**Kick-off: pneumatic slide table for clean machines**

Our customer supplies automation components to machine builders. It wants a small air-driven slide table that carries a gripper or probe between two set positions in clean assembly and inspection machines. Builders bolt it in, connect it and expect it to run, so it ships complete and tested. Volume is 2,000 a year.

**Motion**
- Stroke 25 mm. Each end can be set inward by at least 2.5 mm, from outside, with hand tools.
- Theoretical thrust of at least 50 N each way at 0.5 MPa. Supply is filtered air at 0.15 to 0.7 MPa, and it must move smoothly at the lowest pressure.
- Payload up to 1.7 kg, horizontal. It must stop 0.45 kg from 500 mm/s and 1.7 kg from 280 mm/s without outside help.

**Room**
- At most 125 x 45 x 25 mm high, without cables and fittings, and 400 g.
- Clean room at 15 to 35 °C. Particles from the drive must not reach the room. A vacuum line is available.

**Fixed interfaces**
- Machine: four screws on 60 x 24 mm centres, M5 from below or M4 from above. Two 3 mm dowels, 30 mm apart, in one screw row.
- Tooling on top: six M4 screws, two rows 24 mm apart at 20 mm pitch. Two 3 mm dowels, 40 mm apart, on the centre line.
- Air and vacuum: M5 fittings, all from one long side.
- A signal at each end of the stroke: 24 V DC, three-wire NPN, M8 three-pin plug.

**Cost**
- Factory cost of 150 euros or less, tooling spread over three years.

We have the usual precision shop: sheet metal, turning, milling, grinding, printing and assembly. Regular suppliers do castings, forgings, mouldings in plastic and rubber, pressings, extrusions, springs, sintered parts, heat treatment and plating.

---

## Thrust and blows

A 10 mm bore gives 39 N at 0.5 MPa, which is too little. A 12 mm bore has 113 mm² and gives 57 N, or 79 N at 0.7 MPa. Reaching 500 mm/s within 5 mm takes 25 m/s². With 0.45 kg of load and about 0.13 kg of moving parts that is 15 N, so thrust is ample.

The blows are harder. ½ x 0.58 kg x (0.5 m/s)² = 0.073 J, and 1.7 kg at 280 mm/s gives nearly the same. I design for 0.076 J, with full thrust still pushing.

## Fitting cylinder and guide into 25 mm

| Choice | Option | At the brief's limits | Result |
|---|---|---|---|
| Layout | Cylinder under a small guide | 17 + 8 + 4 mm of table = 29 mm high | Too high |
| | Rod cylinder beside a guide | 12 mm bore, 6 mm rod: 42 N on the return. 16 mm bore: 21 + 17 + 8.5 mm for switches = 46.5 mm wide | Too weak or too wide |
| | Bore inside the guide rail | 22 mm high, equal thrust both ways | Chosen |
| Slot for the drive | Sealing band | Suits any stroke, but rubs and sheds particles | Rejected |
| | Long piston, slot between its seals | Needs a 94 mm bore, which fits | Chosen |
| Guide | Balls in a cage | The cage can creep, and a shortened stroke may not push it back | Rejected |
| | Recirculating balls | Needs end covers | Chosen |
| End stops | Hydraulic absorbers | About 30 mm long each, so over 140 mm overall, and dearer | Rejected |
| | Plastic bumpers | Stay inside the carriage | Chosen |

## A slot that never holds pressure

The piston's seals stand 64 mm apart. The slot between them is 32.2 mm long and 4.6 mm wide. At the end of the stroke the 3.9 mm drive pin has 1.65 mm left in the slot, and each seal is still more than 2.5 mm beyond it. No band is needed.

The same middle space serves the vacuum. A 2.5 mm passage enters it from the side and draws air in through the slot, so particles from the drive go to the vacuum line.

## Pushing the table without tilting the piston

The pin screws into the table's roof, and its tip floats in an eye on the piston's axis. Thrust therefore doesn't tilt the piston, and the bore doesn't fight the guide.

At a stop the bumper pushes back with about 320 N (worked out below), and the pin also slows the 34 g piston: 79 N + 0.034 kg x (320 - 79) N / 0.58 kg = 93 N, taken as 95 N. With an 8 mm lever and 5.8 mm³ of section modulus, the shank sees about 130 MPa. With a factor of 1.4 for the notch at its root that is 180 MPa, and quenched and tempered 42CrMo4 bears about 400 MPa in reversed bending.

## Two ball circuits round a bored rail

Each side has 36 balls of 3 mm: 16 between the raceways, 16 in a drilled return and two in each turn. Gothic raceways give four contact points, so two rows carry load in every direction. The thinnest wall between bore and ball groove is about 1.25 mm. At 0.7 MPa its hoop stress is only 0.7 x 6 / 1.25 = 3.4 MPa.

## Stopping within 1.5 mm

Each adjuster hits a steel striker on a polyurethane bumper, which bears on the steel table. I estimate a give of 0.95 mm. The bumper then absorbs 0.076 J + 79 N x 0.95 mm = 0.151 J, which for a straight spring peaks at about 320 N. I use 340 N.

At full stroke the cover screws meet the end plate after 1.5 mm, with 0.15 mm still left at the pin. With the stroke set shorter they meet it later, so an overload then squeezes the bumper until it fills its hole.

The adjuster sits 12 mm off centre, so the guide takes 340 N x 12 mm = 4.1 N m. Spread over both rows, that puts about 15 N on the outermost balls. A load that stands high above the table adds a pitching moment, which isn't in this figure.

## Signals and connections on the fixed side

Two magnets in the table's flank trip two bought switches in a fixed switch rail. The cables never move; both leave at the left and end in M8 plugs. The vacuum port is in the switch rail and an air port is in each end plate, all on the same long side.

## Materials and processes at 2,000 a year

| Pieces | Material | Process and what it asks |
|---|---|---|
| Rail, table | Stainless steel 420 | Milled soft, hardened, ground; the rail's bore is honed. Threads are cut before hardening |
| End plates | Aluminium 6061-T6 | Milled from flat bar, anodised |
| Switch rail | Aluminium 6063-T6 | Extruded, sawn, drilled; constant section |
| Piston | Brass C360 | Turned, eye reamed, nickel plated |
| Drive pin | 42CrMo4 | Turned, slotted, nickel plated |
| Adjusters | Stainless steel 303 | Turned, socket broached |
| End covers, return guides | Acetal | Moulded; draft, and room for the gate on the guide's foot |
| Wipers | Nitrile | Pressed in a shut mould |
| Bumpers | TPU, 64 Shore D | Moulded onto the striker |
| Scraper plates, strikers | Stainless steel 304 | Stamped |
| Ball retainers | Stainless steel 304 | Bent wire |
| Magnet holder | Stainless steel 304 | Laser cut, no die |

Mass decides the aluminium: end plates and switch rail in steel would add about 85 g and break the 400 g limit. Cost decides the end cover: it has a bumper hole on both sides, so one mould serves both ends. Balls, seals, switches, magnets, screws, nuts and plugs are bought.

## Assembly and service

1. Push the piston into the bore with one seal on, until most of the empty groove stands out at the far end. Fit the second seal there and push back. No seal crosses the slot.
2. Fit magnets, covers, retainers, bumpers, wipers and scraper plates to the table.
3. Snap the balls in past the retainers.
4. Slide the carriage onto the rail and screw the pin down into the piston's eye.
5. Fit end plates, plugs, adjusters and lock nuts, then switch rail and switches.
6. Test for leaks and for smooth travel at 0.15 MPa.

To change a bumper, take off the end plate and scraper plate. The ball circuits stay shut.

## Check against the brief

- **Stroke and setting:** met, 25 mm and 3 mm at each end.
- **Thrust:** met, 57 N both ways at 0.5 MPa.
- **Smooth at 0.15 MPa:** to be tested. There is 17 N before seal friction.
- **Payload and stopping:** to be tested at 15 and 35 °C. The bumper's give is an estimate; if it nears 1.5 mm, a harder grade is needed. The pitching moment depends on how high the load stands: the customer must tell us, and the load on the balls must then be worked out.
- **Size:** met, 112 x 41 x 22 mm over plugs, lock nuts and switch lamps.
- **Mass:** met, about 380 g of the 400 g without cables: rail 187 g, carriage and piston 132 g, end plates and switch rail 44 g, small parts 16 g.
- **Particles:** to be tested with the vacuum on. At mid-stroke the piston's thick middle leaves only about 0.3 mm in front of the vacuum passage. If that chokes the flow, the middle needs a groove.
- **Mounting, tooling and fittings:** met, with M5 or M4 screws on 60 x 24 mm, six M4 on top at 20 x 24 mm, dowels 30 and 40 mm apart, and three M5 ports on one side.
- **End signals:** to be tested. I estimate 5.4 mT at a switch that needs about 3 mT.
- **Cost:** not costed. The single cover mould, plastic bumpers and bought switches serve it. Before release, suppliers' prices and the tooling over 6,000 tables must be added up against 150 euros.

Weak spots:
- The end plate's screws sit low. A 340 N blow at the adjuster pries the plate about its bottom edge. If the exhaust air at that end still pushed with its full 115 N, that would be (340 N x 17.5 mm + 115 N x 8 mm) / 4 mm = 1.7 kN, and one M3 screw may take nearly all of it if the spigot gives no help. A class 8.8 screw holds about 2.9 kN. This stays open: the screws' clamping force and fatigue must be worked out, with class 10.9 or a higher place for them if 8.8 falls short, and then tested.
- At 60 °C, outside the brief, the softer bumper would probably use up all the overtravel.
- An end plate can turn about 1° within its screws' play, so the scraper plate's windows are oblong.
- Without air, only friction holds the table. We have to ask the customer whether that will do; if not, it needs a lock.

design.py (build123d, millimetres) builds the pieces and their assembly, and ends with product, the parts list, where each made piece names the folder of its shop programs. Its other words: bodies: what moves as one, the first standing still; joins: how the copies of a body hold; joints: a tree, each at 0 in the pose drawn; flexible: thin and springy; stops: copies that meet at the end of a range; cables: drawn only; order: each copy with the way it comes from, and how far; show: about six seconds of the product at work; carries: the load of its use; yearly: how many are made in a year; spec: the ratings, loads, sizes and flows of such a product; aside: pushed off its place meanwhile; drives: what moves each axis; tools: tool points with their payload. Part 1 of 2:

FILE: design.py
"""Air slide table: a 12 mm cylinder inside the rail of a recirculating ball guide, 25 mm stroke."""

import math

from build123d import *


STROKE = 25
TABLE_AT = 12  # the table's middle, from the rail's middle
WIDTH = 31.5  # rail foot, table, covers and end plates
EDGE = 0.3  # broken edges and lead-ins
SINK, SMALL_SINK = 0.2, 0.1  # countersinks of threads and dowel holes
PITCH = {2: 0.4, 2.5: 0.45, 3: 0.5, 4: 0.7, 5: 0.8, 6: 0.5}  # ISO metric coarse; M6 is the drive pin's fine thread
DRILL_POINT = 140

# Ball guide
BALL_D = 3  # picked in steps of 1 micron for a light preload
BALL_Y, BALL_Z = 7.8, 13.5  # the loaded row
RACE_R, CONTACT_ANGLE = 1.6, 45  # gothic arches: each ball bears at four points
RUN_IN_D, RUN_IN_L = 3.4, 1.5  # each raceway flares at both ends, so a ball takes up its preload gradually
TURN_R = 2.3  # ball path in the covers
CHANNEL_D = 3.2  # returns and turns
TURN_Y, RETURN_Y = BALL_Y + TURN_R, BALL_Y + 2 * TURN_R
ROW_BALLS, ROW_PITCH, TURN_BALL_ANGLE = 16, 3.03, 41.5
WIRE_D, WIRE_Y, WIRE_BEND, HOOK_Y = 0.4, 6, 0.6, 7.9  # ball retainer
RELIEF_W, RELIEF_Y = 0.8, 5.6  # room for the retainer in the rail's groove

# Rail
RAIL_L, RAIL_H, HEAD_W, FOOT_H = 89, 17, 15, 9.5
HEAD_CHAMFER, ROOT_R = 0.4, 0.5
BORE_D, BORE_Z = 12, 8.5  # height
SPIGOT_D, SPIGOT_L, SPIGOT_ROOT_R = 14.44, 2.5, 0.25  # the barrel runs on into each end plate, centres it and bears on its O-ring
LEAD_ANGLE = 30  # of the lead-ins for seals and wipers
LEAD_L = EDGE / math.tan(math.radians(LEAD_ANGLE))
# Without adjusters the carriage would meet an end plate 1.5 past the stroke; the pin is then still clear of the slot's end, and the seals by 1
SLOT_L, SLOT_W = 32.2, 4.6
MOUNT_X, MOUNT_Y, MOUNT_M = 30, 12, 5  # M5 from below, or M4 screws from above
NOTCH_W, NOTCH_DEPTH = 7.4, 4.2  # for ISO 4762 M4 heads
BASE_DOWEL_X = 15
DOWEL_D, DOWEL_SLOT_L, DOWEL_DEPTH = 3, 4, 3  # H9, for ISO 2338 pins
RAIL_THREAD, RAIL_DRILL = 5.5, 7  # depths of its M3 holes

# Table
TABLE_L, TABLE_TOP, TABLE_BOTTOM, TABLE_CHAMFER = 48, 22, 10, 0.6
STRIP_W, STRIP_Z = 15, 21.7
GAP_W, ROOF_Z = 16.2, 17.3  # the channel that straddles the rail
WORK_X, WORK_Y, WORK_M, WORK_THREAD, WORK_DRILL = 20, 12, 4, 4, 5.1  # M4 x 0.7 for the work
COVER_SCREW_Y, COVER_SCREW_Z, COVER_THREAD, COVER_DRILL = 8, 19.5, 3.2, 4.2
PEG_Y, PEG_D, PEG_L, PEG_HOLE_D, PEG_HOLE_DEPTH = 5, 2.1, 2.4, 2, 3  # the covers' pegs are pressed in

# Drive pin: screwed into the table (M6 x 0.5, 2 N m) and seated on its head. Its tip floats in the piston, at the bore's axis,
PIN_HEAD_D, PIN_SEAT_D = 7.9, 8
PIN_HEAD_H, PIN_M, PIN_NECK_D, PIN_NECK_L = 1.4, 6, 5.3, 0.8
PIN_D, PIN_ROOT_R, PIN_TIP_Z, PIN_LEAD = 3.9, 0.8, 6, 0.4
PIN_SLOT_W, PIN_SLOT_DEPTH, PIN_SLOT_ANGLE = 1, 0.9, -45
PIN_SEAT_Z = STRIP_Z - PIN_HEAD_H
PIN_THREAD_L, PIN_L = PIN_SEAT_Z - ROOF_Z, PIN_SEAT_Z - PIN_TIP_Z

# Piston: its lands carry only its own weight, and stay beyond the slot over the whole stroke
PISTON_L, PISTON_D, WAIST_L, WAIST_D, BOSS_L, BOSS_D = 67.2, 11.9, 57.4, 8, 10, 11.4
EYE_D, EYE_TOP, MOUTH_D = 4, 2.4, 6  # the drive pin bears only in the eye, 2 above and below the axis
COLLAR_D = 9.6  # keeps the seal on; the air presses the seal the other way, against the land
SEAL_X, SEAL_GROOVE_D, SEAL_GROOVE_W = 32, 8, 1.6
SEAL_D, SEAL_FOOT_W, SEAL_FOOT_H, SEAL_W = 12.6, 1.4, 0.6, 1  # as moulded: the bore squeezes it by 13%

# End cover, wiper, scraper plate, bumper
COVER_T, COVER_TOP, COVER_BEVEL, DRAFT = 5.2, 21.3, 1.8, 0.7
RAIL_GAP, TONGUE_R = 0.25, 1.2  # round the rail, and into its grooves
SCREW_HOLE_D = 2.2
CORING_L, CORING_W, CORING_Z, CORING_DEPTH = 12, 1.4, 19.6, 3.8
GUIDE_R, GUIDE_PLAY, GUIDE_TIP_R, GUIDE_TIP_L = 1.1, 0.05, 0.7, 0.3  # return guide
GUIDE_FOOT_W, GUIDE_FOOT_L, GUIDE_FOOT_H, GUIDE_GRIP = 2, 0.6, 1.6, 0.04  # its foot is pressed into the cover
GATE_ROOM_W, GATE_ROOM_L, GATE_ROOM_DEPTH = 1.2, 0.5, 0.9  # in the cover, for the gate's vestige on the end of that foot
WIPER_T, WIPER_W, WIPER_TOP, WIPER_R, REBATE_DEPTH = 0.8, 17.6, 17.9, 1, 0.65
WIPER_BOTTOM, WIPER_PRESS, WIPER_RELIEF = 10.2, 0.15, 0.2
HOOK_GROOVE_W, HOOK_GROOVE_DEPTH = 0.55, 0.3  # the hook stands proud, so the wiper clamps it
SCRAPER_T, SCRAPER_INSET, SCRAPER_GAP, SCRAPER_TONGUE_R = 0.4, 0.15, 0.35, 1.1
WINDOW_W, WINDOW_L = 4.4, 5  # its width keeps the striker in; its length clears the adjuster however the end plate is turned on its spigot
LIP_W, LIP_L, LIP_BEND, LIP_RELIEF = 12.4, 1.7, 0.4, 0.6
LIP_Z = RAIL_H + SCRAPER_GAP
LIP_ROOT = LIP_Z + LIP_BEND + SCRAPER_T
# The bumper is moulded onto a steel striker, which spreads the adjuster's blow over all of it.
# Its hole has room for the bulge over the carriage's whole overtravel, which spares the cover's thin wall to the ball turn.
BUMPER_GRADE = "64 Shore D, 16 MPa at 20% elongation"
BUMPER_HOLE_D, BUMPER_SEAT_DEPTH, BUMPER_ROOT_D, BUMPER_TIP_D, BUMPER_L = 4.8, 1.2, 4.1, 4, 5.8
STRIKER_D, STRIKER_T, STRIKER_HOLE_D = 4.7, 0.5, 1.2  # captive behind the scraper plate's window
STRIKER_X = TABLE_L / 2 - BUMPER_SEAT_DEPTH + BUMPER_L

# Magnets and holder: one has north outward and one south, so the field between them runs along the switches.
# They stand in shallow seats in a wide recess, clear of the steel: grade N40 gives 5.4 mT at a switch, which needs 3.
MAGNET_D, MAGNET_T, MAGNET_X, MAGNET_Z, MAGNET_SEAT_D, MAGNET_SEAT_DEPTH = 4, 1, 4, 14, 4.1, 1.1
MAGNET_ROOM_L, MAGNET_ROOM_W, MAGNET_ROOM_DEPTH = 16, 5.6, 0.7
HOLDER_L, HOLDER_T, HOLDER_TOP, HOLDER_BOTTOM, HOLDER_R = 20, 0.5, 20.2, 10.6, 0.6
HOLDER_NOTCH_W, HOLDER_NOTCH_Z = 4, 17.2
HOLDER_SCREW_X, HOLDER_SCREW_Z, HOLDER_THREAD, HOLDER_DRILL = 4, 18.3, 2.8, 3.6

# End plates
PLATE_T, PLATE_BOTTOM, PLATE_TOP, PLATE_CHAMFER = 8.5, 0.5, 21.3, 0.5
LUG_T, LUG_Y, LUG_Z, LUG_CORNER, LUG_R = 4.3, 2, 12, 3.5, 1.5
ADJUSTER_Y, ADJUSTER_Z, ADJUSTER_M, ADJUSTER_L, ADJUSTER_RANGE = 12, 18, 4, 13.5, 3
NOSE_D, NOSE_L = 3.2, 0.9  # the adjuster's plain tip follows the striker into the cover
KEY_AF, KEY_PLAY, KEY_DEPTH, KEY_DRILL = 2, 0.02, 2.5, 3.2  # for an ISO 2936 key
ADJUSTER_TIP = STROKE / 2 + STRIKER_X + STRIKER_T
WINDOW_ANGLE = 90 + math.degrees(math.atan2(ADJUSTER_Z - BORE_Z, ADJUSTER_Y))  # the scraper plate's window lies along the adjuster's arc about the bore
PORT_M, PORT_X, PORT_Z, PORT_THREAD, PORT_DRILL = 5, 4.8, 10, 4.2, 5.5  # M5 x 0.8 air ports
PASSAGE_D, PASSAGE_DEPTH, INLET_Y, INLET_DEPTH = 1.6, 12, -3.9, 5.1
SOCKET_D, RIM_D = 14.5, 11.9  # takes the rail's spigot; the O-ring lies between its wall and the rim
RECESS_D, RECESS_DEPTH = 10.2, 3.5  # takes the piston's collar
END_RING_D, CORD, RING_DEPTH = 12.5, 1, 0.75
LIP_ROOM_L, LIP_ROOM_W, LIP_ROOM_DEPTH = 15, 1.5, 0.7  # for the scraper's lip while the bumper gives
LIP_ROOM_Z = LIP_Z + SCRAPER_T / 2
PLATE_SCREW_Y, PLATE_SCREW_Z, PLATE_HEAD_D = 9.5, 4.5, 5.8
M3_CLEAR, M3_SINK, M3_L = 3.4, 3.2, 10  # ISO 4762 M3, heads sunk
PLUG_AF, PLUG_H, PLUG_L, GASKET_D, GASKET_T = 7, 2.5, 3.4, 7, 0.5
NUT_AF, NUT_H = 7, 2.4
COVER_SCREW_L, HOLDER_SCREW_L = 8, 2.5  # M2

# Switch rail and switches
TRACK_L, TRACK_TOP, TRACK_BOTTOM, TRACK_T, TRACK_FOOT_T, TRACK_FOOT_Z, TRACK_R = 75, 20, 0.5, 7, 8.5, 9, 0.4
TRACK_FACE = -WIDTH / 2 - TRACK_FOOT_T
GROOVE_Z = (16.8, 11.3)
GROOVE_D, GROOVE_MOUTH, GROOVE_IN = 4.2, 3, 2.2  # round groove for 4 mm switches
TRACK_SCREW_X, TRACK_HOLE_Z, TRACK_HEAD_D = 21.25, 5, 6.5
VACUUM_D, VACUUM_DEPTH, VACUUM_RING_D, VACUUM_SEAT_D = 2.5, 14, 3, 5.1
SWITCH_TIPS = (20, -5.3)
SWITCH_L, SWITCH_D, SWITCH_FACE_W, SWITCH_BACK, SWITCH_SCREW_X, LAMP_L = 23, 4, 2.8, 1.6, 2, 1.2
SET_SCREW_M, SET_SCREW_L, SET_SCREW_TIP = 2.5, 3, 1.9
CABLE_D = 2.9
CONNECTOR_D, CONNECTOR_L = 9, 30  # IEC 61076-2-104 M8

UP = (Align.CENTER, Align.CENTER, Align.MIN)
DOWN = (Align.CENTER, Align.CENTER, Align.MAX)
SIDES = (-1, 1)


def outline(points):
    """A face through (x, y) or (x, y, corner radius)."""
    with BuildSketch() as shape:
        with BuildLine():
            Polyline(*[p[:2] for p in points], close=True)
        make_face()
        for x, y, radius in [p for p in points if len(p) == 3]:
            fillet(shape.vertices().sort_by_distance((x, y, 0))[0], radius)
    face = shape.face()
    return face if face.normal_at().Z > 0 else -face


def symmetric(half):
    """The points of a right half, followed by those of its mirror image."""
    return [*half, *[(-p[0], *p[1:]) for p in reversed(half)]]


def turned(points):
    """A solid of revolution about Z through (radius, z)."""
    with BuildPart() as solid:
        with BuildSketch(Plane.XZ):
            add(outline(points))
        revolve(axis=Axis.Z)
    return solid.part


def drilled(d, depth):
    """A blind hole down from z = 0, with the drill's point."""
    point = d / 2 / math.tan(math.radians(DRILL_POINT / 2))
    return turned([(0, 0), (0, -depth - point), (d / 2, -depth), (d / 2, 0)])


def tapped(m, thread, depth, sink=SINK):
    """A blind, countersunk thread down from z = 0."""
    core = (m - PITCH[m]) / 2
    point = core / math.tan(math.radians(DRILL_POINT / 2))
    return turned([(0, 0), (0, -depth - point), (core, -depth), (core, -thread), (m / 2, -thread), (m / 2, -sink), (m / 2 + sink, 0)])


def dowel_hole(length=DOWEL_D):
    """A hole or a slot along x, down from z = 0, with a lead-in."""
    with BuildPart() as hole:
        for grow, depth, taper in ((0, DOWEL_DEPTH, 0), (2 * SINK, SINK, 45)):
            with BuildSketch():
                SlotOverall(length + grow, DOWEL_D + grow) if length > DOWEL_D else Circle((DOWEL_D + grow) / 2)
            extrude(amount=-depth, taper=taper)
    return hole.part


def raceway(y, way):
    """The gothic arch beside the ball row at y, on its +y side (way = 1) or its -y side."""
    shift, angle = RACE_R - BALL_D / 2, math.radians(CONTACT_ANGLE)
    with BuildSketch() as arch:
        for s, mode in zip(SIDES, (Mode.ADD, Mode.INTERSECT)):
            with Locations((y - way * shift * math.cos(angle), BALL_Z + s * shift * math.sin(angle))):
                Circle(RACE_R, mode=mode)
    return arch.face()


def run_ins(length):
    """The flared mouths of both raceways, at both ends of that length."""
    with BuildPart() as mouths:
        with Locations([end_face(s, length / 2, t * BALL_Y, BALL_Z) for s in SIDES for t in SIDES]):
            Cone(BALL_D / 2, RUN_IN_D / 2, RUN_IN_L, align=DOWN)
    return mouths.part


def near_side(x, y, z):
    """A place on a face that looks toward -y."""
    return Plane((x, y, z), x_dir=(1, 0, 0), z_dir=(0, -1, 0)).location


def end_face(side, x, y=0, z=0):
    """A place on a face that looks toward one end; its own y is the height."""
    return Plane((side * x, y, z), x_dir=(0, side, 0), z_dir=(side, 0, 0)).location


def make_rail():
    end, flank, spigot = RAIL_L / 2, HEAD_W / 2, SPIGOT_D / 2
    with BuildPart() as rail:
        with BuildSketch(Plane.YZ):
            add(outline(symmetric([
                (WIDTH / 2 - EDGE, 0), (WIDTH / 2, EDGE), (WIDTH / 2, FOOT_H - EDGE), (WIDTH / 2 - EDGE, FOOT_H), (HEAD_W / 2, FOOT_H, ROOT_R),
                (HEAD_W / 2, RAIL_H - HEAD_CHAMFER), (HEAD_W / 2 - HEAD_CHAMFER, RAIL_H)])))
            add([raceway(s * BALL_Y, -s) for s in SIDES], mode=Mode.SUBTRACT)
            with Locations((0, BORE_Z)):
                Circle(BORE_D / 2, mode=Mode.SUBTRACT)
        extrude(amount=RAIL_L / 2, both=True)
        # Lead-ins for the balls, and for the wipers on the head's flanks and top
        add(run_ins(RAIL_L), mode=Mode.SUBTRACT)
        with BuildSketch(Plane.XY.offset(FOOT_H + ROOT_R)):
            add([outline([(s * end, t * (flank - EDGE)), (s * end, t * flank), (s * (end - RUN_IN_L), t * flank)]) for s in SIDES for t in SIDES])
        extrude(amount=RAIL_H, mode=Mode.SUBTRACT)
        with BuildSketch(Plane.XZ):
            add([outline([(s * end, RAIL_H - EDGE), (s * end, RAIL_H), (s * (end - LEAD_L), RAIL_H)]) for s in SIDES])
        extrude(amount=flank, both=True, mode=Mode.SUBTRACT)
        # The foot's corners are broken where they meet the end plates
        with BuildSketch():
            with GridLocations(RAIL_L, WIDTH, 2, 2):
                RegularPolygon(EDGE, 4)
        extrude(amount=FOOT_H, mode=Mode.SUBTRACT)
        # Spigots, with lead-ins for the piston seals, and the end plates' threads
        with Locations([end_face(s, end, 0, BORE_Z) for s in SIDES]):
            add(turned([
                (BORE_D / 2, -EDGE), (flank, -EDGE), (flank, 0), (spigot, 0, SPIGOT_ROOT_R), (spigot, SPIGOT_L - LEAD_L),
                (spigot - SMALL_SINK, SPIGOT_L), (BORE_D / 2 + EDGE, SPIGOT_L), (BORE_D / 2, SPIGOT_L - LEAD_L)]))
        with Locations([end_face(s, RAIL_L / 2, t * PLATE_SCREW_Y, PLATE_SCREW_Z) for s in SIDES for t in SIDES]):
            add(tapped(3, RAIL_THREAD, RAIL_DRILL), mode=Mode.SUBTRACT)
        # Reliefs for the ball retainers
        with Locations([(0, s * BALL_Y, BALL_Z) for s in SIDES]):
            Box(RAIL_L + 2 * SPIGOT_L, 2 * (BALL_Y - RELIEF_Y), RELIEF_W, mode=Mode.SUBTRACT)
        # Slot for the drive pin
        with BuildSketch(Plane.XY.offset(RAIL_H)):
            SlotOverall(SLOT_L, SLOT_W)
        extrude(amount=BORE_Z - RAIL_H, mode=Mode.SUBTRACT)
        with BuildSketch(Plane.XY.offset(RAIL_H)):
            SlotOverall(SLOT_L + 2 * EDGE, SLOT_W + 2 * EDGE)
        extrude(amount=-EDGE, taper=45, mode=Mode.SUBTRACT)
        # Mounting threads, under notches that are open to the side
        with BuildSketch(Plane.XY.offset(FOOT_H)):
            with GridLocations(2 * MOUNT_X, 2 * MOUNT_Y + NOTCH_W, 2, 2):
                SlotCenterToCenter(NOTCH_W, NOTCH_W, rotation=90)
        extrude(amount=-NOTCH_DEPTH, mode=Mode.SUBTRACT)
        with GridLocations(2 * MOUNT_X, 2 * MOUNT_Y, 2, 2):
            Cylinder(MOUNT_M / 2, FOOT_H, align=UP, mode=Mode.SUBTRACT)
            Cone(MOUNT_M / 2 + SINK, MOUNT_M / 2, SINK, align=UP, mode=Mode.SUBTRACT)
        for x, length in ((BASE_DOWEL_X, DOWEL_D), (-BASE_DOWEL_X, DOWEL_SLOT_L)):
            with Locations(Location((x, MOUNT_Y, 0), (180, 0, 0))):
                add(dowel_hole(length), mode=Mode.SUBTRACT)
        # Switch rail threads, and the vacuum passage into the bore between the seals
        with Locations([near_side(s * TRACK_SCREW_X, -WIDTH / 2, TRACK_HOLE_Z) for s in SIDES]):
            add(tapped(3, RAIL_THREAD, RAIL_DRILL), mode=Mode.SUBTRACT)
        with Locations(near_side(0, -WIDTH / 2, TRACK_HOLE_Z)):
            add(drilled(VACUUM_D, VACUUM_DEPTH), mode=Mode.SUBTRACT)
    return rail.part


def make_table():
    with BuildPart() as table:
        with BuildSketch(Plane.YZ):
            add(outline(symmetric([
                (GAP_W / 2, ROOF_Z, ROOT_R), (GAP_W / 2, TABLE_BOTTOM), (WIDTH / 2 - EDGE, TABLE_BOTTOM), (WIDTH / 2, TABLE_BOTTOM + EDGE),
                (WIDTH / 2, TABLE_TOP - TABLE_CHAMFER), (WIDTH / 2 - TABLE_CHAMFER, TABLE_TOP), (STRIP_W / 2, TABLE_TOP), (STRIP_W / 2, STRIP_Z)])))
            add([raceway(s * BALL_Y, s) for s in SIDES], mode=Mode.SUBTRACT)
            with Locations([(s * RETURN_Y, BALL_Z) for s in SIDES]):
                Circle(CHANNEL_D / 2, mode=Mode.SUBTRACT)
        extrude(amount=TABLE_L / 2, both=True)
        # Lead-ins for the balls
        add(run_ins(TABLE_L), mode=Mode.SUBTRACT)
        with Locations([end_face(s, TABLE_L / 2, t * RETURN_Y, BALL_Z) for s in SIDES for t in SIDES]):
            Cone(CHANNEL_D / 2, CHANNEL_D / 2 + SMALL_SINK, SMALL_SINK, align=DOWN, mode=Mode.SUBTRACT)
        # Threads, dowel hole and slot for the work
        with Locations((0, 0, TABLE_TOP)), GridLocations(WORK_X, 2 * WORK_Y, 3, 2):
            add(tapped(WORK_M, WORK_THREAD, WORK_DRILL, EDGE), mode=Mode.SUBTRACT)
        for x, length in ((WORK_X, DOWEL_D), (-WORK_X, DOWEL_SLOT_L)):
            with Locations((x, 0, STRIP_Z)):
                add(dowel_hole(length), mode=Mode.SUBTRACT)
        # Seat and thread for the drive pin, and seats for the bumpers
        with Locations((0, 0, STRIP_Z)):
            CounterBoreHole(PIN_M / 2, PIN_SEAT_D / 2, PIN_HEAD_H)
            Cone(PIN_SEAT_D / 2, PIN_SEAT_D / 2 + SINK, SINK, align=DOWN, mode=Mode.SUBTRACT)
        with Locations([end_face(s, TABLE_L / 2, ADJUSTER_Y, ADJUSTER_Z) for s in SIDES]):
            Cylinder(BUMPER_HOLE_D / 2, BUMPER_SEAT_DEPTH, align=DOWN, mode=Mode.SUBTRACT)
        # Cover screws and pegs
        with Locations([end_face(s, TABLE_L / 2, t * COVER_SCREW_Y, COVER_SCREW_Z) for s in SIDES for t in SIDES]):
            add(tapped(2, COVER_THREAD, COVER_DRILL, SMALL_SINK), mode=Mode.SUBTRACT)
        with Locations([end_face(s, TABLE_L / 2, t * PEG_Y, COVER_SCREW_Z) for s in SIDES for t in SIDES]):
            add(drilled(PEG_HOLE_D, PEG_HOLE_DEPTH), mode=Mode.SUBTRACT)
            Cone(PEG_HOLE_D / 2, PEG_HOLE_D / 2 + SINK, SINK, align=DOWN, mode=Mode.SUBTRACT)
        # Recess and seats for the magnets, and holder screws
        with BuildSketch(Plane.XZ.offset(WIDTH / 2)):
            with Locations((0, MAGNET_Z)):
                SlotOverall(MAGNET_ROOM_L, MAGNET_ROOM_W)
        extrude(amount=-MAGNET_ROOM_DEPTH, mode=Mode.SUBTRACT)
        with Locations([near_side(s * MAGNET_X, -WIDTH / 2, MAGNET_Z) for s in SIDES]):
            Cylinder(MAGNET_SEAT_D / 2, MAGNET_SEAT_DEPTH, align=DOWN, mode=Mode.SUBTRACT)
        with Locations([near_side(s * HOLDER_SCREW_X, -WIDTH / 2, HOLDER_SCREW_Z) for s in SIDES]):
            add(tapped(2, HOLDER_THREAD, HOLDER_DRILL, SMALL_SINK), mode=Mode.SUBTRACT)
    return table.part


def make_piston():
    r, collar, end, groove = PISTON_D / 2, COLLAR_D / 2, PISTON_L / 2, SEAL_GROOVE_W / 2
    with BuildPart() as piston:
        with BuildSketch():
            add(outline(symmetric([
                (end, 0), (end, collar - EDGE), (end - EDGE, collar), (SEAL_X + groove, collar), (SEAL_X + groove, SEAL_GROOVE_D / 2),
                (SEAL_X - groove, SEAL_GROOVE_D / 2), (SEAL_X - groove, r), (WAIST_L / 2, r), (WAIST_L / 2, WAIST_D / 2),
                (BOSS_L / 2, WAIST_D / 2), (BOSS_L / 2, BOSS_D / 2)])))
        revolve(axis=Axis.X)
        # Eye for the drive pin, under a wide mouth with a lead-in
        with Locations((0, 0, BOSS_D / 2)):
            CounterBoreHole(EYE_D / 2, MOUTH_D / 2, BOSS_D / 2 - EYE_TOP)
        with Locations((0, 0, EYE_TOP)):
            Cone(EYE_D / 2, EYE_D / 2 + PIN_LEAD, PIN_LEAD, align=DOWN, mode=Mode.SUBTRACT)
    return piston.part


def make_drive_pin():
    """z = 0 is the underside of its head, which seats in the table."""
    r, m, neck, head = PIN_D / 2, PIN_M / 2, PIN_NECK_D / 2, PIN_HEAD_D / 2
    with BuildPart() as pin:
        add(turned([
            (0, -PIN_L), (r - PIN_LEAD, -PIN_L), (r, PIN_LEAD - PIN_L), (r, -PIN_THREAD_L, PIN_ROOT_R), (m - SINK, -PIN_THREAD_L), (m, SINK - PIN_THREAD_L),
            (m, -PIN_NECK_L), (neck, -PIN_NECK_L), (neck, 0), (head - SMALL_SINK, 0), (head, SMALL_SINK),
            (head, PIN_HEAD_H - SMALL_SINK), (head - SMALL_SINK, PIN_HEAD_H), (0, PIN_HEAD_H)]))
        with Locations((0, 0, PIN_HEAD_H)):
            Box(2 * PIN_HEAD_D, PIN_SLOT_W, PIN_SLOT_DEPTH, align=DOWN, mode=Mode.SUBTRACT)
    return pin.part


def make_adjuster():
    """z = 0 is its tip."""
    r, nose = ADJUSTER_M / 2, NOSE_D / 2
    with BuildPart() as adjuster:
        add(turned([(0, 0), (nose, 0), (nose, NOSE_L), (r, NOSE_L + r - nose), (r, ADJUSTER_L - r + nose), (nose, ADJUSTER_L), (0, ADJUSTER_L)]))
        with Locations((0, 0, ADJUSTER_L)):
            add(drilled(KEY_AF, KEY_DRILL), mode=Mode.SUBTRACT)
        with BuildSketch(Plane.XY.offset(ADJUSTER_L)):
            RegularPolygon(KEY_AF / 2 + KEY_PLAY, 6, major_radius=False)
        extrude(amount=-KEY_DEPTH, mode=Mode.SUBTRACT)
    return adjuster.part


def cover_corners(inset=0):
    """Right half of the outer outline of cover and scraper plate, from the bottom up."""
    w, top = WIDTH / 2 - inset, COVER_TOP - inset
    return [(w, TABLE_BOTTOM + inset, EDGE), (w, top - COVER_BEVEL), (w - COVER_BEVEL, top)]


def tongue_corners(w, reach, r):
    """Right tongue, which reaches from the edge at w into the rail's groove, from the top down."""
    return [(w, BALL_Z + r), (w - reach, BALL_Z + r, r - 0.1), (w - reach, BALL_Z - r, r - 0.1), (w, BALL_Z - r)]


def turn_pocket():
    """The outer wall of one ball turn, about the return guide's axis."""
    r = CHANNEL_D / 2
    with BuildPart() as pocket:
        with BuildSketch():
            Rectangle(TURN_R, CHANNEL_D, align=(Align.MIN, Align.CENTER))
            with Locations((TURN_R, 0)):
                Circle(r)
        revolve(axis=Axis((0, 0, 0), (0, -1, 0)), revolution_arc=180)
    return pocket.part


def cover_hollows():
    """What opens toward the table: the ball turns and the return guides' seats."""
    with BuildPart() as hollows:
        with Locations([(s * TURN_Y, BALL_Z) for s in SIDES]):
            add(turn_pocket())
            Cylinder(GUIDE_TIP_R, CHANNEL_D + 2 * (GUIDE_TIP_L - GUIDE_GRIP), rotation=(90, 0, 0))
        with Locations([(s * TURN_Y, BALL_Z - CHANNEL_D / 2) for s in SIDES]):
            Box(GUIDE_FOOT_W - 2 * GUIDE_GRIP, GUIDE_FOOT_L - GUIDE_GRIP, GUIDE_FOOT_H + GUIDE_PLAY, align=(Align.CENTER, Align.MAX, Align.MIN))
            Box(GATE_ROOM_W, GUIDE_FOOT_L + GATE_ROOM_L, GATE_ROOM_DEPTH, align=(Align.CENTER, Align.MAX, Align.MIN))
        split(bisect_by=Plane.XY)
    return hollows.part


def make_end_cover():
    """z = 0 lies on the table's end; y is the height above the base."""
    with BuildPart() as cover:
        for z in (0, COVER_T):
            inset = z * math.tan(math.radians(DRAFT))
            w = HEAD_W / 2 + RAIL_GAP + inset
            with BuildSketch(Plane.XY.offset(z)):
                add(outline(symmetric([
                    (w, RAIL_H + RAIL_GAP + inset, 0.5), *tongue_corners(w, TONGUE_R, TONGUE_R - inset), (w, TABLE_BOTTOM + inset), *cover_corners(inset)])))
        loft(ruled=True)
        add(cover_hollows(), mode=Mode.SUBTRACT)
        # Coring, under the scraper plate
        with BuildSketch(Plane.XY.offset(COVER_T)):
            with Locations((0, CORING_Z)):
                SlotOverall(CORING_L, CORING_W)
        extrude(amount=-CORING_DEPTH, taper=1, mode=Mode.SUBTRACT)
        # Rebate for the wiper, and under it the grooves for the retainers' hooks
        with BuildSketch(Plane.XY.offset(COVER_T)):
            add(outline(symmetric([(WIPER_W / 2 + 0.1, 0), (WIPER_W / 2 + 0.1, WIPER_TOP + 0.1, WIPER_R)])))
        extrude(amount=-REBATE_DEPTH, mode=Mode.SUBTRACT)
        with Locations((0, BALL_Z, COVER_T)):
            Box(2 * (HOOK_Y + 0.3), HOOK_GROOVE_W, REBATE_DEPTH + HOOK_GROOVE_DEPTH, align=DOWN, mode=Mode.SUBTRACT)
        # One cover serves both ends, so it has a bumper hole on each side
        with Locations([(s * ADJUSTER_Y, ADJUSTER_Z) for s in SIDES]):
            Hole(BUMPER_HOLE_D / 2)
        with Locations([(s * COVER_SCREW_Y, COVER_SCREW_Z) for s in SIDES]):
            Hole(SCREW_HOLE_D / 2)
        with Locations([(s * PEG_Y, COVER_SCREW_Z) for s in SIDES]):
            add(turned([(0, 0), (0, -PEG_L), (PEG_D / 2 - EDGE, -PEG_L), (PEG_D / 2, LEAD_L - PEG_L), (PEG_D / 2, 0)]))
    return cover.part


def make_return_guide():
    """The inner wall of a ball turn; its foot and its tip are gripped in the cover."""
    half, w = CHANNEL_D / 2, GUIDE_FOOT_W / 2
    with BuildPart() as guide:
        with BuildSketch():
            add(outline([(0, -half), (GUIDE_R, -half), (GUIDE_R, half - GUIDE_PLAY), (GUIDE_TIP_R, half - GUIDE_PLAY), (GUIDE_TIP_R, half + GUIDE_TIP_L), (0, half + GUIDE_TIP_L)]))
            with Locations((TURN_R, 0)):
                Circle(half, mode=Mode.SUBTRACT)
        revolve(axis=Axis((0, 0, 0), (0, -1, 0)), revolution_arc=180)
        with BuildSketch(Plane.XZ.offset(half)):
            add(outline(symmetric([(w, 0), (w, GUIDE_FOOT_H - EDGE), (w - EDGE, GUIDE_FOOT_H)])))
        extrude(amount=GUIDE_FOOT_L)
    return guide.part


def make_wiper():
    """Its lip, at z = 0, presses on the rail's head and grooves; the bevelled back lies in the cover's rebate."""
    with BuildPart() as wiper:
        for z, gap in ((0, -WIPER_PRESS), (WIPER_T, WIPER_RELIEF)):
            w, top = HEAD_W / 2 + gap, RAIL_H + gap
            with BuildSketch(Plane.XY.offset(z)):
                with Locations([(s * BALL_Y, BALL_Z) for s in SIDES]):
                    Circle(BALL_D / 2 - gap)
                Rectangle(2 * w, 2 * RAIL_H, mode=Mode.INTERSECT)
                add(outline(symmetric([
                    (w - HEAD_CHAMFER, top), (w, top - HEAD_CHAMFER), (w, WIPER_BOTTOM), (WIPER_W / 2, WIPER_BOTTOM), (WIPER_W / 2, WIPER_TOP, WIPER_R)])))
        loft(ruled=True)
    return wiper.part


def scraper_opening():
    """Right half of the scraper plate's opening for the rail, from the lip's root down."""
    w, relief = HEAD_W / 2 + SCRAPER_GAP, LIP_W / 2 + LIP_RELIEF
    return [(LIP_W / 2, LIP_ROOT), (relief, LIP_ROOT, 0.25), (relief, LIP_Z, 0.25), (w, LIP_Z, 0.5),
            *tongue_corners(w, SCRAPER_TONGUE_R, SCRAPER_TONGUE_R), (w, TABLE_BOTTOM + SCRAPER_INSET)]


def make_scraper_plate():
    with BuildPart() as plate:
        with BuildSketch():
            add(outline(symmetric([*scraper_opening(), *cover_corners(SCRAPER_INSET)])))
            with Locations([(s * COVER_SCREW_Y, COVER_SCREW_Z) for s in SIDES]):
                Circle(SCREW_HOLE_D / 2, mode=Mode.SUBTRACT)
            for s in SIDES:
                with Locations((s * ADJUSTER_Y, ADJUSTER_Z)):
                    SlotOverall(WINDOW_L, WINDOW_W, rotation=s * WINDOW_ANGLE, mode=Mode.SUBTRACT)
        extrude(amount=SCRAPER_T)
        # The lip runs just above the rail's top and pushes chips away from the wiper
        with BuildSketch(Plane.YZ):
            with Locations((LIP_ROOT, LIP_BEND + SCRAPER_T)):
                Circle(LIP_BEND + SCRAPER_T)
                Circle(LIP_BEND, mode=Mode.SUBTRACT)
                Rectangle(2, 2, align=(Align.MAX, Align.MAX), mode=Mode.INTERSECT)
            with Locations((LIP_Z, LIP_L)):
                Rectangle(SCRAPER_T, LIP_L - LIP_BEND - SCRAPER_T, align=(Align.MIN, Align.MAX))
        extrude(amount=LIP_W / 2, both=True)
    return plate.part


RETAINER_X = TABLE_L / 2 + COVER_T - REBATE_DEPTH - HOOK_GROOVE_DEPTH + WIRE_D / 2


def make_ball_retainer():
    with BuildPart() as retainer:
        with BuildLine() as path:
            FilletPolyline((-RETAINER_X, HOOK_Y - WIRE_Y), (-RETAINER_X, 0), (RETAINER_X, 0), (RETAINER_X, HOOK_Y - WIRE_Y), radius=WIRE_BEND)
        with BuildSketch(Plane((-RETAINER_X, HOOK_Y - WIRE_Y, 0), z_dir=(0, -1, 0))):
            Circle(WIRE_D / 2)
        sweep(path=path.line)
    return retainer.part


def make_bumper():
    """z = 0 is bonded to the striker and keyed through its hole; the tip bears on the steel table."""
    with BuildPart() as bumper:
        Cone(BUMPER_ROOT_D / 2, BUMPER_TIP_D / 2, BUMPER_L, align=UP)
        Cylinder(STRIKER_HOLE_D / 2, STRIKER_T, align=DOWN)
    return bumper.part


def make_striker():
    with BuildPart() as striker:
        with BuildSketch():
            Circle(STRIKER_D / 2)
            Circle(STRIKER_HOLE_D / 2, mode=Mode.SUBTRACT)
        extrude(amount=STRIKER_T)
    return striker.part


def holder_corners():
    return symmetric([
        (HOLDER_L / 2, HOLDER_BOTTOM, HOLDER_R), (HOLDER_L / 2, HOLDER_TOP, HOLDER_R), (HOLDER_NOTCH_W / 2, HOLDER_TOP, HOLDER_R), (HOLDER_NOTCH_W / 2, HOLDER_NOTCH_Z, HOLDER_R)])


def make_magnet_holder():
    with BuildPart() as holder:
        with BuildSketch():
            add(outline(holder_corners()))
            with Locations([(s * HOLDER_SCREW_X, HOLDER_SCREW_Z) for s in SIDES]):
                Circle(SCREW_HOLE_D / 2, mode=Mode.SUBTRACT)
        extrude(amount=HOLDER_T)
    return holder.part


def plate_corners():
    w, c = WIDTH / 2, PLATE_CHAMFER
    return symmetric([(w - EDGE, PLATE_BOTTOM), (w, PLATE_BOTTOM + EDGE), (w, PLATE_TOP - c), (w - c, PLATE_TOP)])


def make_right_end_plate():
    """x = 0 lies on the rail's end."""
    with BuildPart() as plate:
        with BuildSketch(Plane.YZ):
            add(outline(plate_corners()))
        extrude(amount=PLATE_T)
        # Room for the lock nut
        with BuildPart(mode=Mode.SUBTRACT) as room:
            with BuildSketch(Plane.YZ.offset(LUG_T)):
                add(outline([(LUG_Y, LUG_Z, LUG_CORNER), (WIDTH, LUG_Z), (WIDTH, 2 * PLATE_TOP), (LUG_Y, 2 * PLATE_TOP)]))
            extrude(amount=PLATE_T)
            fillet(room.edges().group_by(Axis.X)[0], LUG_R)
        with Locations(end_face(1, LUG_T, ADJUSTER_Y, ADJUSTER_Z)):
            Hole(ADJUSTER_M / 2)
        # Socket for the rail's spigot, with the O-ring's groove and the recess for the piston in its floor
        with Locations(end_face(1, 0, 0, BORE_Z)):
            add(turned([
                (0, 0), (SOCKET_D / 2 + EDGE, 0), (SOCKET_D / 2, EDGE), (SOCKET_D / 2, SPIGOT_L + RING_DEPTH), (RIM_D / 2, SPIGOT_L + RING_DEPTH),
                (RIM_D / 2, SPIGOT_L), (RECESS_D / 2, SPIGOT_L), (RECESS_D / 2, RECESS_DEPTH), (0, RECESS_DEPTH)]), mode=Mode.SUBTRACT)
        # Room for the scraper's lip
        with BuildSketch(Plane.YZ):
            with Locations((0, LIP_ROOM_Z)):
                SlotOverall(LIP_ROOM_L, LIP_ROOM_W)
        extrude(amount=LIP_ROOM_DEPTH, mode=Mode.SUBTRACT)
        with Locations([end_face(1, PLATE_T, s * PLATE_SCREW_Y, PLATE_SCREW_Z) for s in SIDES]):
            CounterBoreHole(M3_CLEAR / 2, PLATE_HEAD_D / 2, M3_SINK)
        # Side port, with a cross passage and an inlet to the bore
        with Locations(near_side(PORT_X, -WIDTH / 2, PORT_Z)):
            add(tapped(PORT_M, PORT_THREAD, PORT_DRILL, SMALL_SINK), mode=Mode.SUBTRACT)
            add(drilled(PASSAGE_D, PASSAGE_DEPTH), mode=Mode.SUBTRACT)
        with Locations(end_face(-1, 0, INLET_Y, PORT_Z)):
            add(drilled(PASSAGE_D, INLET_DEPTH), mode=Mode.SUBTRACT)
        # Axial port, straight into the bore
        with Locations(end_face(1, PLATE_T, 0, BORE_Z)):
            CounterSinkHole(PORT_M / 2, PORT_M / 2 + SMALL_SINK, counter_sink_angle=90)
    return plate.part


def make_left_end_plate():
    with BuildPart() as plate:
        add(make_right_end_plate())
        mirror(about=Plane.YZ, mode=Mode.REPLACE)
    return plate.part


def track_section():
    """The switch rail's extruded section: x from its outer face inward, y the height."""
    with BuildSketch() as section:
        add(outline([(x, z, TRACK_R) for x, z in (
            (0, TRACK_BOTTOM), (TRACK_FOOT_T, TRACK_BOTTOM), (TRACK_FOOT_T, TRACK_FOOT_Z), (TRACK_T, TRACK_FOOT_Z), (TRACK_T, TRACK_TOP), (0, TRACK_TOP))]))
        with Locations([(GROOVE_IN, z) for z in GROOVE_Z]):
            Circle(GROOVE_D / 2, mode=Mode.SUBTRACT)
            Rectangle(GROOVE_D, GROOVE_MOUTH, align=(Align.MAX, Align.CENTER), mode=Mode.SUBTRACT)
    return section.face()


def make_switch_rail():
    """y = 0 is its outer face."""
    with BuildPart() as track:
        with BuildSketch(Plane.YZ):
            add(track_section())
        extrude(amount=TRACK_L / 2, both=True)
        with Locations([near_side(s * TRACK_SCREW_X, 0, TRACK_HOLE_Z) for s in SIDES]):
            CounterBoreHole(M3_CLEAR / 2, TRACK_HEAD_D / 2, M3_SINK)
        # Vacuum port, and the seat of its O-ring
        with Locations(near_side(0, 0, TRACK_HOLE_Z)):
            add(tapped(PORT_M, PORT_THREAD, PORT_DRILL, SMALL_SINK), mode=Mode.SUBTRACT)
            Hole(VACUUM_D / 2)
        with Locations(near_side(0, TRACK_FOOT_T, TRACK_HOLE_Z)):
            Cylinder(VACUUM_SEAT_D / 2, RING_DEPTH, align=UP, mode=Mode.SUBTRACT)
    return track.part


# Bought parts


def hexagon(af, height, z=0):
    """A hexagon with chamfered corners, standing on z."""
    r, c = af / 2 / math.cos(math.radians(30)), 0.35
    with BuildPart() as nut:
        with BuildSketch(Plane.XY.offset(z)):
            RegularPolygon(r, 6)
        extrude(amount=height)
        add(turned([(0, z), (af / 2 - 0.05, z), (r + 0.05, z + c), (r + 0.05, z + height - c), (af / 2 - 0.05, z + height), (0, z + height)]), mode=Mode.INTERSECT)
    return nut.part


def make_cap_screw():
    with BuildPart() as screw:
        add(turned([(0, -M3_L), (1.15, -M3_L), (1.5, 0.36 - M3_L), (1.5, 0), (2.75, 0), (2.75, 2.7), (2.5, 3), (0, 3)]))
        with BuildSketch(Plane.XY.offset(3)):
            RegularPolygon(1.25, 6, major_radius=False)
        extrude(amount=-1.65, mode=Mode.SUBTRACT)
    return screw.part


def make_set_screw(m, length, key):
    c = 0.12 * m
    with BuildPart() as screw:
        add(turned([(0, -length), (m / 2 - c, -length), (m / 2, c - length), (m / 2, 0), (0, 0)]))
        with BuildSketch():
            RegularPolygon(key / 2, 6, major_radius=False)
        extrude(amount=-0.39 * length, mode=Mode.SUBTRACT)
    return screw.part


def make_pan_screw(length, head_d, head_h):
    """M2 precision screw with a low pan head and a cross recess."""
    with BuildPart() as screw:
        add(turned([(0, -length), (0.8, -length), (1, 0.2 - length), (1, 0), (head_d / 2, 0), (head_d / 2, head_h, head_h / 2), (0, head_h)]))
        with BuildSketch(Plane.XY.offset(head_h)):
            Rectangle(1.7, 0.45)
            Rectangle(0.45, 1.7)
        extrude(amount=-0.7, mode=Mode.SUBTRACT)
    return screw.part


def make_lock_nut():
    with BuildPart() as nut:
        add(hexagon(NUT_AF, NUT_H))
        Hole(ADJUSTER_M / 2)
    return nut.part


def make_port_plug():
    with BuildPart() as plug:
        add(hexagon(PLUG_AF, PLUG_H))
        add(turned([(0, -PLUG_L), (PORT_M / 2 - 0.5, -PLUG_L), (PORT_M / 2, 0.5 - PLUG_L), (PORT_M / 2, 0), (0, 0)]))
    return plug.part


def make_plug_gasket():
    """Its free thickness; the plug squeezes it to GASKET_T."""
    with BuildPart() as gasket:
        Cylinder(GASKET_D / 2, GASKET_T + 0.1, align=UP)
        Hole(PORT_M / 2)
    return gasket.part


def make_o_ring(bore):
    with BuildPart() as ring:
        Torus((bore + CORD) / 2, CORD / 2)
    return ring.part


def make_piston_seal():
    r, foot, crown = SEAL_GROOVE_D / 2, SEAL_GROOVE_D / 2 + SEAL_FOOT_H, 0.49 * SEAL_W
    with BuildPart() as seal:
        add(turned([
            (r, -SEAL_FOOT_W / 2), (foot, -SEAL_FOOT_W / 2), (foot, -SEAL_W / 2), (SEAL_D / 2, -SEAL_W / 2, crown),
            (SEAL_D / 2, SEAL_W / 2, crown), (foot, SEAL_W / 2), (foot, SEAL_FOOT_W / 2), (r, SEAL_FOOT_W / 2)]))
    return seal.part


def make_ball():
    with BuildPart() as ball:
        Sphere(BALL_D / 2)
    return ball.part


def make_magnet():
    with BuildPart() as magnet:
        Cylinder(MAGNET_D / 2, MAGNET_T, align=UP)
        chamfer(magnet.edges().filter_by(GeomType.CIRCLE), 0.15)
    return magnet.part


def make_switch():
    """Its tip is at x = 0; z points out of the groove, from the groove's centre."""
    lift = (math.sqrt(GROOVE_D**2 - GROOVE_MOUTH**2) - math.sqrt(SWITCH_D**2 - GROOVE_MOUTH**2)) / 2  # the set screw lifts it against the lips
    with BuildPart() as switch:
        with BuildSketch(Plane.YZ):
            with Locations((0, lift)):
                Circle(SWITCH_D / 2)
            Rectangle(SWITCH_FACE_W, GROOVE_IN + 0.1, align=(Align.CENTER, Align.MIN))
            with Locations((0, -SWITCH_BACK)):
                Rectangle(SWITCH_D, 1, align=(Align.CENTER, Align.MAX), mode=Mode.SUBTRACT)
        extrude(amount=-SWITCH_L)
        with Locations((LAMP_L / 2 - SWITCH_L, 0, GROOVE_IN)):
            Box(LAMP_L, SWITCH_FACE_W, 0.4, align=UP)
        with Locations((-SWITCH_SCREW_X, 0, 0)):
            Hole(SET_SCREW_M / 2)
    return switch.part


def make_connector():
    """M8 plug along z from the cable's end: boot, grip, coupling thread, three pins in a keyed pattern."""
    r = CONNECTOR_D / 2
    with BuildPart() as connector:
        add(turned([(0, 0), (2, 0), (3, 7), (r, 9), (r, CONNECTOR_L - 6), (4, CONNECTOR_L - 6), (4, CONNECTOR_L), (2.9, CONNECTOR_L), (2.9, CONNECTOR_L - 6), (0, CONNECTOR_L - 6)]))
        with Locations([(x, y, CONNECTOR_L - 6) for x, y in ((-1.7, 0), (1.7, 0), (0, 1.7))]):
            Cylinder(0.5, 5, align=UP)
    return connector.part


def row_x(k):
    return (k - (ROW_BALLS - 1) / 2) * ROW_PITCH


def turn_point(side, angle):
    """(x, y) on the ball path in a cover: the angle is -90 at the raceway and 90 at the return."""
    return side * (TABLE_L / 2 + TURN_R * math.cos(math.radians(angle))), TURN_Y + TURN_R * math.sin(math.radians(angle))


def ball_routes():
    """For each ball of the far circuit, in the order of loading: its place, then the points back to where it enters the raceway."""
    routes = []
    for side in SIDES:
        def back(angle):
            return [*[turn_point(side, a) for a in range(90, -91, -30) if a < angle], (side * row_x(ROW_BALLS - 2), BALL_Y)]

        routes += [[(side * row_x(k), RETURN_Y), *back(180)] for k in range(ROW_BALLS // 2, ROW_BALLS)]
        routes += [[turn_point(side, angle), *back(angle)] for angle in (TURN_BALL_ANGLE, -TURN_BALL_ANGLE)]
    return routes + [[(row_x(k), BALL_Y)] for k in range(ROW_BALLS)]

BALL_ROUTES = [[(x, s * y) for x, y in route] for s in SIDES for route in ball_routes()]
GROOVE_Y = TRACK_FACE + GROOVE_IN
SET_SCREW_Y = GROOVE_Y + math.sqrt(GROOVE_D**2 - SET_SCREW_TIP**2) / 2 - SET_SCREW_L
CONNECTORS = ((-99, -16, CONNECTOR_D / 2), (-110, -16, CONNECTOR_D / 2))

if __name__ == "__main__":
    table_at = Pos(TABLE_AT, 0, 0)
    ball, cover, guide, wiper, scraper = make_ball(), make_end_cover(), make_return_guide(), make_wiper(), make_scraper_plate()
    retainer, bumper, striker, seal, cap_screw, switch = make_ball_retainer(), make_bumper(), make_striker(), make_piston_seal(), make_cap_screw(), make_switch()
    cover_screw, holder_screw = make_pan_screw(COVER_SCREW_L, 3.5, 0.9), make_pan_screw(HOLDER_SCREW_L, 3, 0.6)
    adjuster, magnet, set_screw = make_adjuster(), make_magnet(), make_set_screw(SET_SCREW_M, SET_SCREW_L, 1.3)
    end_ring, nut, plug, gasket, connector = make_o_ring(END_RING_D), make_lock_nut(), make_port_plug(), make_plug_gasket(), make_connector()
    table_end, cover_end, plate_end = TABLE_L / 2, TABLE_L / 2 + COVER_T, RAIL_L / 2 + PLATE_T
    assembly = Compound(children=[
        Pos(0, 0, 0) * make_rail(),  # Rail-1
        Pos(-RAIL_L / 2, 0, 0) * make_left_end_plate(),  # Left end plate-1
        Pos(RAIL_L / 2, 0, 0) * make_right_end_plate(),  # Right end plate-1
        *[end_face(s, RAIL_L / 2 + SPIGOT_L + RING_DEPTH / 2, 0, BORE_Z) * end_ring for s in SIDES],  # End O-ring
        *[end_face(s, plate_end - M3_SINK, t * PLATE_SCREW_Y, PLATE_SCREW_Z) * cap_screw for s in SIDES for t in SIDES],  # End plate screw
        *[end_face(s, plate_end, 0, BORE_Z) * gasket for s in SIDES],  # Plug gasket
        *[end_face(s, plate_end + GASKET_T, 0, BORE_Z) * plug for s in SIDES],  # Port plug
        *[end_face(s, ADJUSTER_TIP, ADJUSTER_Y, ADJUSTER_Z) * adjuster for s in SIDES],  # Adjuster
        *[end_face(s, RAIL_L / 2 + LUG_T, ADJUSTER_Y, ADJUSTER_Z) * nut for s in SIDES],  # Lock nut
        Pos(0, TRACK_FACE, 0) * make_switch_rail(),  # Switch rail-1
        near_side(0, -WIDTH / 2 - RING_DEPTH / 2, TRACK_HOLE_Z) * make_o_ring(VACUUM_RING_D),  # Vacuum O-ring-1
        *[near_side(s * TRACK_SCREW_X, TRACK_FACE + M3_SINK, TRACK_HOLE_Z) * cap_screw for s in SIDES],  # Switch rail screw
        *[near_side(x, GROOVE_Y, z) * switch for x, z in zip(SWITCH_TIPS, GROOVE_Z)],  # Switch
        *[near_side(x - SWITCH_SCREW_X, SET_SCREW_Y, z) * set_screw for x, z in zip(SWITCH_TIPS, GROOVE_Z)],  # Switch set screw
        *[Location(at, (-90, 0, 0)) * connector for at in CONNECTORS],  # Cable plug
        table_at * make_table(),  # Table-1
        table_at * Pos(0, 0, BORE_Z) * make_piston(),  # Piston-1
        *[table_at * end_face(s, SEAL_X, 0, BORE_Z) * seal for s in SIDES],  # Piston seal
        table_at * Location((0, 0, PIN_SEAT_Z), (0, 0, PIN_SLOT_ANGLE)) * make_drive_pin(),  # Drive pin-1
        *[table_at * end_face(s, table_end) * cover for s in SIDES],  # End cover
        *[table_at * end_face(s, table_end, t * TURN_Y, BALL_Z) * guide for s in SIDES for t in SIDES],  # Return guide
        *[table_at * end_face(-s, -STRIKER_X, ADJUSTER_Y, ADJUSTER_Z) * bumper for s in SIDES],  # Bumper
        *[table_at * end_face(s, STRIKER_X, ADJUSTER_Y, ADJUSTER_Z) * striker for s in SIDES],  # Striker
        *[table_at * end_face(-s, REBATE_DEPTH - WIPER_T - cover_end) * wiper for s in SIDES],  # Wiper
        *[table_at * end_face(s, cover_end) * scraper for s in SIDES],  # Scraper plate
        *[table_at * end_face(s, cover_end + SCRAPER_T, t * COVER_SCREW_Y, COVER_SCREW_Z) * cover_screw for s in SIDES for t in SIDES],  # Cover screw
        *[table_at * Location((0, s * WIRE_Y, BALL_Z), (0, 0, 90 - 90 * s)) * retainer for s in SIDES],  # Ball retainer
        *[table_at * Pos(*route[0], BALL_Z) * ball for route in BALL_ROUTES],  # Ball
        *[table_at * near_side(s * MAGNET_X, MAGNET_SEAT_DEPTH - WIDTH / 2, MAGNET_Z) * magnet for s in SIDES],  # Magnet
        table_at * near_side(0, -WIDTH / 2, 0) * make_magnet_holder(),  # Magnet holder-1
        *[table_at * near_side(s * HOLDER_SCREW_X, -WIDTH / 2 - HOLDER_T, HOLDER_SCREW_Z) * holder_screw for s in SIDES],  # Holder screw
    ])


def copies(name, first, last):
    return [f"{name}-{k}" for k in range(first, last + 1)]


def put(names, way, travel):
    return {"put": [names] if isinstance(names, str) else names, "from": way, "travel": travel}


def thread(male, d, start, end):
    return {"male": male, "d": d, "pitch": PITCH[d], "from": start, "to": end}


def cover_steps(k, side):
    """The guides are pressed into the cover, and the cover onto the table."""
    return [
        {"group": f"cover {k}", "steps": [{"put": [f"End cover-{k}"]}, put(copies("Return guide", 2 * k - 1, 2 * k), [-side, 0, 0], 5)]},
        put(f"@cover {k}", [side, 0, 0], 10)]


def scraper_steps(k, side):
    """The bumper goes in from outside, so it can be changed without opening the ball circuits."""
    out = [side, 0, 0]
    return [
        {"group": f"bumper {k}", "steps": [{"put": [f"Striker-{k}"]}, put(f"Bumper-{k}", [-side, 0, 0], 3)]}, put(f"@bumper {k}", out, 10),
        put(f"Wiper-{k}", out, 5), put(f"Scraper plate-{k}", out, 5), put(copies("Cover screw", 2 * k - 1, 2 * k), out, 12)]


def ball_step(name, route):
    """The ball snaps past the retainer into the raceway, and those behind it push it on round the turn."""
    points = [*route, (route[-1][0], 0)]
    moves = [[round(b[0] - a[0], 3), round(b[1] - a[1], 3), 0] for a, b in zip(points, points[1:])]
    return {"put": [name], "path": [*moves, [0, 0, -8]]}


def end_steps(k, side, plate):
    out = [side, 0, 0]
    return [
        {"group": f"end {k}", "steps": [{"put": [plate]}, put(f"End O-ring-{k}", [-side, 0, 0], 5)]}, put(f"@end {k}", out, 15),
        put(copies("End plate screw", 2 * k - 1, 2 * k), out, 16), put(f"Plug gasket-{k}", out, 5), put(f"Port plug-{k}", out, 8),
        put(f"Adjuster-{k}", out, 16), put(f"Lock nut-{k}", out, 12)]


def stop_setting(name, k, side):
    """The nut is run back, the adjuster is screwed in to shorten the stroke, and the nut locks it against the end plate."""
    pitch, lug = PITCH[ADJUSTER_M], RAIL_L / 2 + LUG_T
    screwed_in, nut_off = (round(360 * way / pitch, 1) for way in (ADJUSTER_RANGE, ADJUSTER_TIP + ADJUSTER_L + pitch - lug))
    screw = {"type": "screw", "at": [side * lug, ADJUSTER_Y, ADJUSTER_Z], "pitch": pitch, "holds_by": [f"Lock nut-{k}", f"{name.title()} end plate-1"]}
    return [
        {"name": f"{name} stop", "on": "frame", "moves": f"{name} adjuster", "axis": [-side, 0, 0], **screw, "range": [0, screwed_in],
         "after": {"slide": -TABLE_AT, f"{name} lock": screwed_in}},
        {"name": f"{name} lock", "on": f"{name} adjuster", "moves": f"{name} nut", "axis": [side, 0, 0], **screw, "range": [0, nut_off], "comes_out": True}]


RIGHT_STOP, LEFT_STOP = STROKE / 2 - TABLE_AT, -STROKE / 2 - TABLE_AT
SEAL_FITTING = SEAL_X - SEAL_W / 2 - SLOT_L / 2  # how far the piston may go before its rear seal comes to the slot
THRUST_PER_MPA = math.pi * BORE_D**2 / 4
BALLS = copies("Ball", 1, len(BALL_ROUTES))
UPPER_Z, LOWER_Z = GROOVE_Z

product = {
    "name": "Air slide table, 12 mm bore, 25 mm stroke",
    "yearly": 2000,
    "pieces": {
        "Rail": {"folder": "rail", "material": "stainless steel 420", "finish": "#8e8e92 stainless steel"},
        "Table": {"folder": "table", "material": "stainless steel 420", "finish": "#9b9b9e stainless steel",
                  "threads": [thread(False, PIN_M, [0, 0, PIN_SEAT_Z], [0, 0, ROOF_Z])]},
        "Left end plate": {"folder": "left_end_plate", "material": "aluminium 6061-T6", "finish": "anodised aluminium",
                           "threads": [thread(False, ADJUSTER_M, [0, ADJUSTER_Y, ADJUSTER_Z], [-LUG_T, ADJUSTER_Y, ADJUSTER_Z])]},
        "Right end plate": {"folder": "right_end_plate", "material": "aluminium 6061-T6", "finish": "anodised aluminium",
                            "threads": [thread(False, ADJUSTER_M, [0, ADJUSTER_Y, ADJUSTER_Z], [LUG_T, ADJUSTER_Y, ADJUSTER_Z])]},
        "Switch rail": {"folder": "switch_rail", "material": "aluminium 6063-T6", "finish": "anodised aluminium"},
        "Piston": {"folder": "piston", "material": "brass C360", "finish": "nickel"},
        "Drive pin": {"folder": "drive_pin", "material": "alloy steel 42CrMo4", "finish": "nickel",
                      "threads": [thread(True, PIN_M, [0, 0, -PIN_NECK_L], [0, 0, -PIN_THREAD_L])]},
        "Adjuster": {"folder": "adjuster", "material": "stainless steel 303", "finish": "stainless steel",
                     "threads": [thread(True, ADJUSTER_M, [0, 0, NOSE_L], [0, 0, ADJUSTER_L])]},
        "End cover": {"folder": "end_cover", "material": "acetal (POM)", "finish": "#d2d3ce plastic"},
        "Return guide": {"folder": "return_guide", "material": "acetal (POM)", "finish": "#d2d3ce plastic"},
        "Wiper": {"folder": "wiper", "material": "rubber NBR", "finish": "black rubber"},
        "Scraper plate": {"folder": "scraper_plate", "material": "stainless steel 304", "finish": "stainless steel"},
        "Ball retainer": {"folder": "ball_retainer", "material": "stainless steel 304", "finish": "stainless steel", "flexible": True},
        "Bumper": {"folder": "bumper", "material": "TPU", "grade": BUMPER_GRADE, "finish": "#2b2b28 plastic"},
        "Striker": {"folder": "striker", "material": "stainless steel 304", "finish": "blackened steel"},
        "Magnet holder": {"folder": "magnet_holder", "material": "stainless steel 304", "finish": "stainless steel"},
        "Ball": {"bought": "BALL 3", "material": "stainless steel 420"},
        "Magnet": {"bought": "MAGNET 4x1"},
        "Piston seal": {"bought": "pneumatic piston seal NBR 12 x 8 x 1.4", "material": "rubber NBR", "finish": "black rubber", "grams": 0.1},
        "End O-ring": {"bought": "ORING 12.5x1", "material": "rubber NBR"},
        "Vacuum O-ring": {"bought": "ORING 3x1", "material": "rubber NBR"},
        "End plate screw": {"bought": "ISO4762 M3x10", "finish": "nickel"},
        "Switch rail screw": {"bought": "ISO4762 M3x10", "finish": "nickel"},
        "Lock nut": {"bought": "hexagon nut JIS B1181 class 3 M4", "material": "stainless steel 304", "finish": "stainless steel", "grams": 0.55,
                     "threads": [thread(False, ADJUSTER_M, [0, 0, 0], [0, 0, NUT_H])]},
        "Port plug": {"bought": "hexagon blanking plug M5 x 0.8, nickel-plated brass", "material": "brass C360", "finish": "nickel", "grams": 1.5,
                      "threads": [thread(True, PORT_M, [0, 0, 0], [0, 0, -PLUG_L])]},
        "Plug gasket": {"bought": "gasket for M5 fittings, NBR on a steel core", "material": "rubber NBR", "finish": "black rubber", "grams": 0.02},
        "Cover screw": {"bought": "precision pan head screw JCIS 10-70 M2x8 with locking patch", "material": "stainless steel 304", "finish": "stainless steel", "grams": 0.22,
                        "threads": [thread(True, 2, [0, 0, 0], [0, 0, -COVER_SCREW_L])]},
        "Holder screw": {"bought": "precision pan head screw JCIS 10-70 M2x2.5 with locking patch", "material": "stainless steel 304", "finish": "stainless steel", "grams": 0.08,
                         "threads": [thread(True, 2, [0, 0, 0], [0, 0, -HOLDER_SCREW_L])]},
        "Switch": {"bought": "solid-state magnetic sensor D-M9N, 24 V DC 40 mA, NPN, with lead", "material": "PBT-GF30", "finish": "#d9dbd0 plastic", "grams": 1.5,
                   "threads": [thread(False, SET_SCREW_M, [-SWITCH_SCREW_X, 0, GROOVE_IN], [-SWITCH_SCREW_X, 0, -SWITCH_BACK])]},
        "Switch set screw": {"bought": "ISO4026 M2.5x3", "finish": "blackened steel"},
        "Cable plug": {"bought": "moulded M8 plug, 3 pins, keyed, 30 V 3 A", "material": "PVC", "finish": "#b4b3a9 plastic", "grams": 4},
    },
    "bodies": {
        "frame": ["Rail-1"],
        "table": [
            "Table-1", "Piston-1", "Drive pin-1", "Magnet holder-1", *copies("Return guide", 1, 4), *copies("Cover screw", 1, 4),
            *[c for name in ("Piston seal", "End cover", "Bumper", "Striker", "Wiper", "Scraper plate", "Ball retainer", "Magnet", "Holder screw") for c in copies(name, 1, 2)],
            *BALLS],
        "left adjuster": ["Adjuster-1"], "left nut": ["Lock nut-1"],
        "right adjuster": ["Adjuster-2"], "right nut": ["Lock nut-2"],
    },
    "joins": [
        ["Drive pin-1", "Table-1", "glue"],  # thread locker of medium strength, which a screwdriver undoes
        *[[f"End cover-{k}", "Table-1", "press"] for k in (1, 2)], *[[f"Bumper-{k}", f"Striker-{k}", "overmould"] for k in (1, 2)],
        *[[f"Return guide-{k}", f"End cover-{(k + 1) // 2}", "press"] for k in (1, 2, 3, 4)]],
    "joints": [
        {"name": "slide", "type": "slide", "on": "frame", "moves": "table", "at": [TABLE_AT, 0, BALL_Z], "axis": [1, 0, 0], "range": [LEFT_STOP, RIGHT_STOP]},
        *stop_setting("left", 1, -1), *stop_setting("right", 2, 1)],
    "stops": [{"joint": "slide", "at": LEFT_STOP, "between": ["Striker-1", "Adjuster-1"]}, {"joint": "slide", "at": RIGHT_STOP, "between": ["Striker-2", "Adjuster-2"]}],
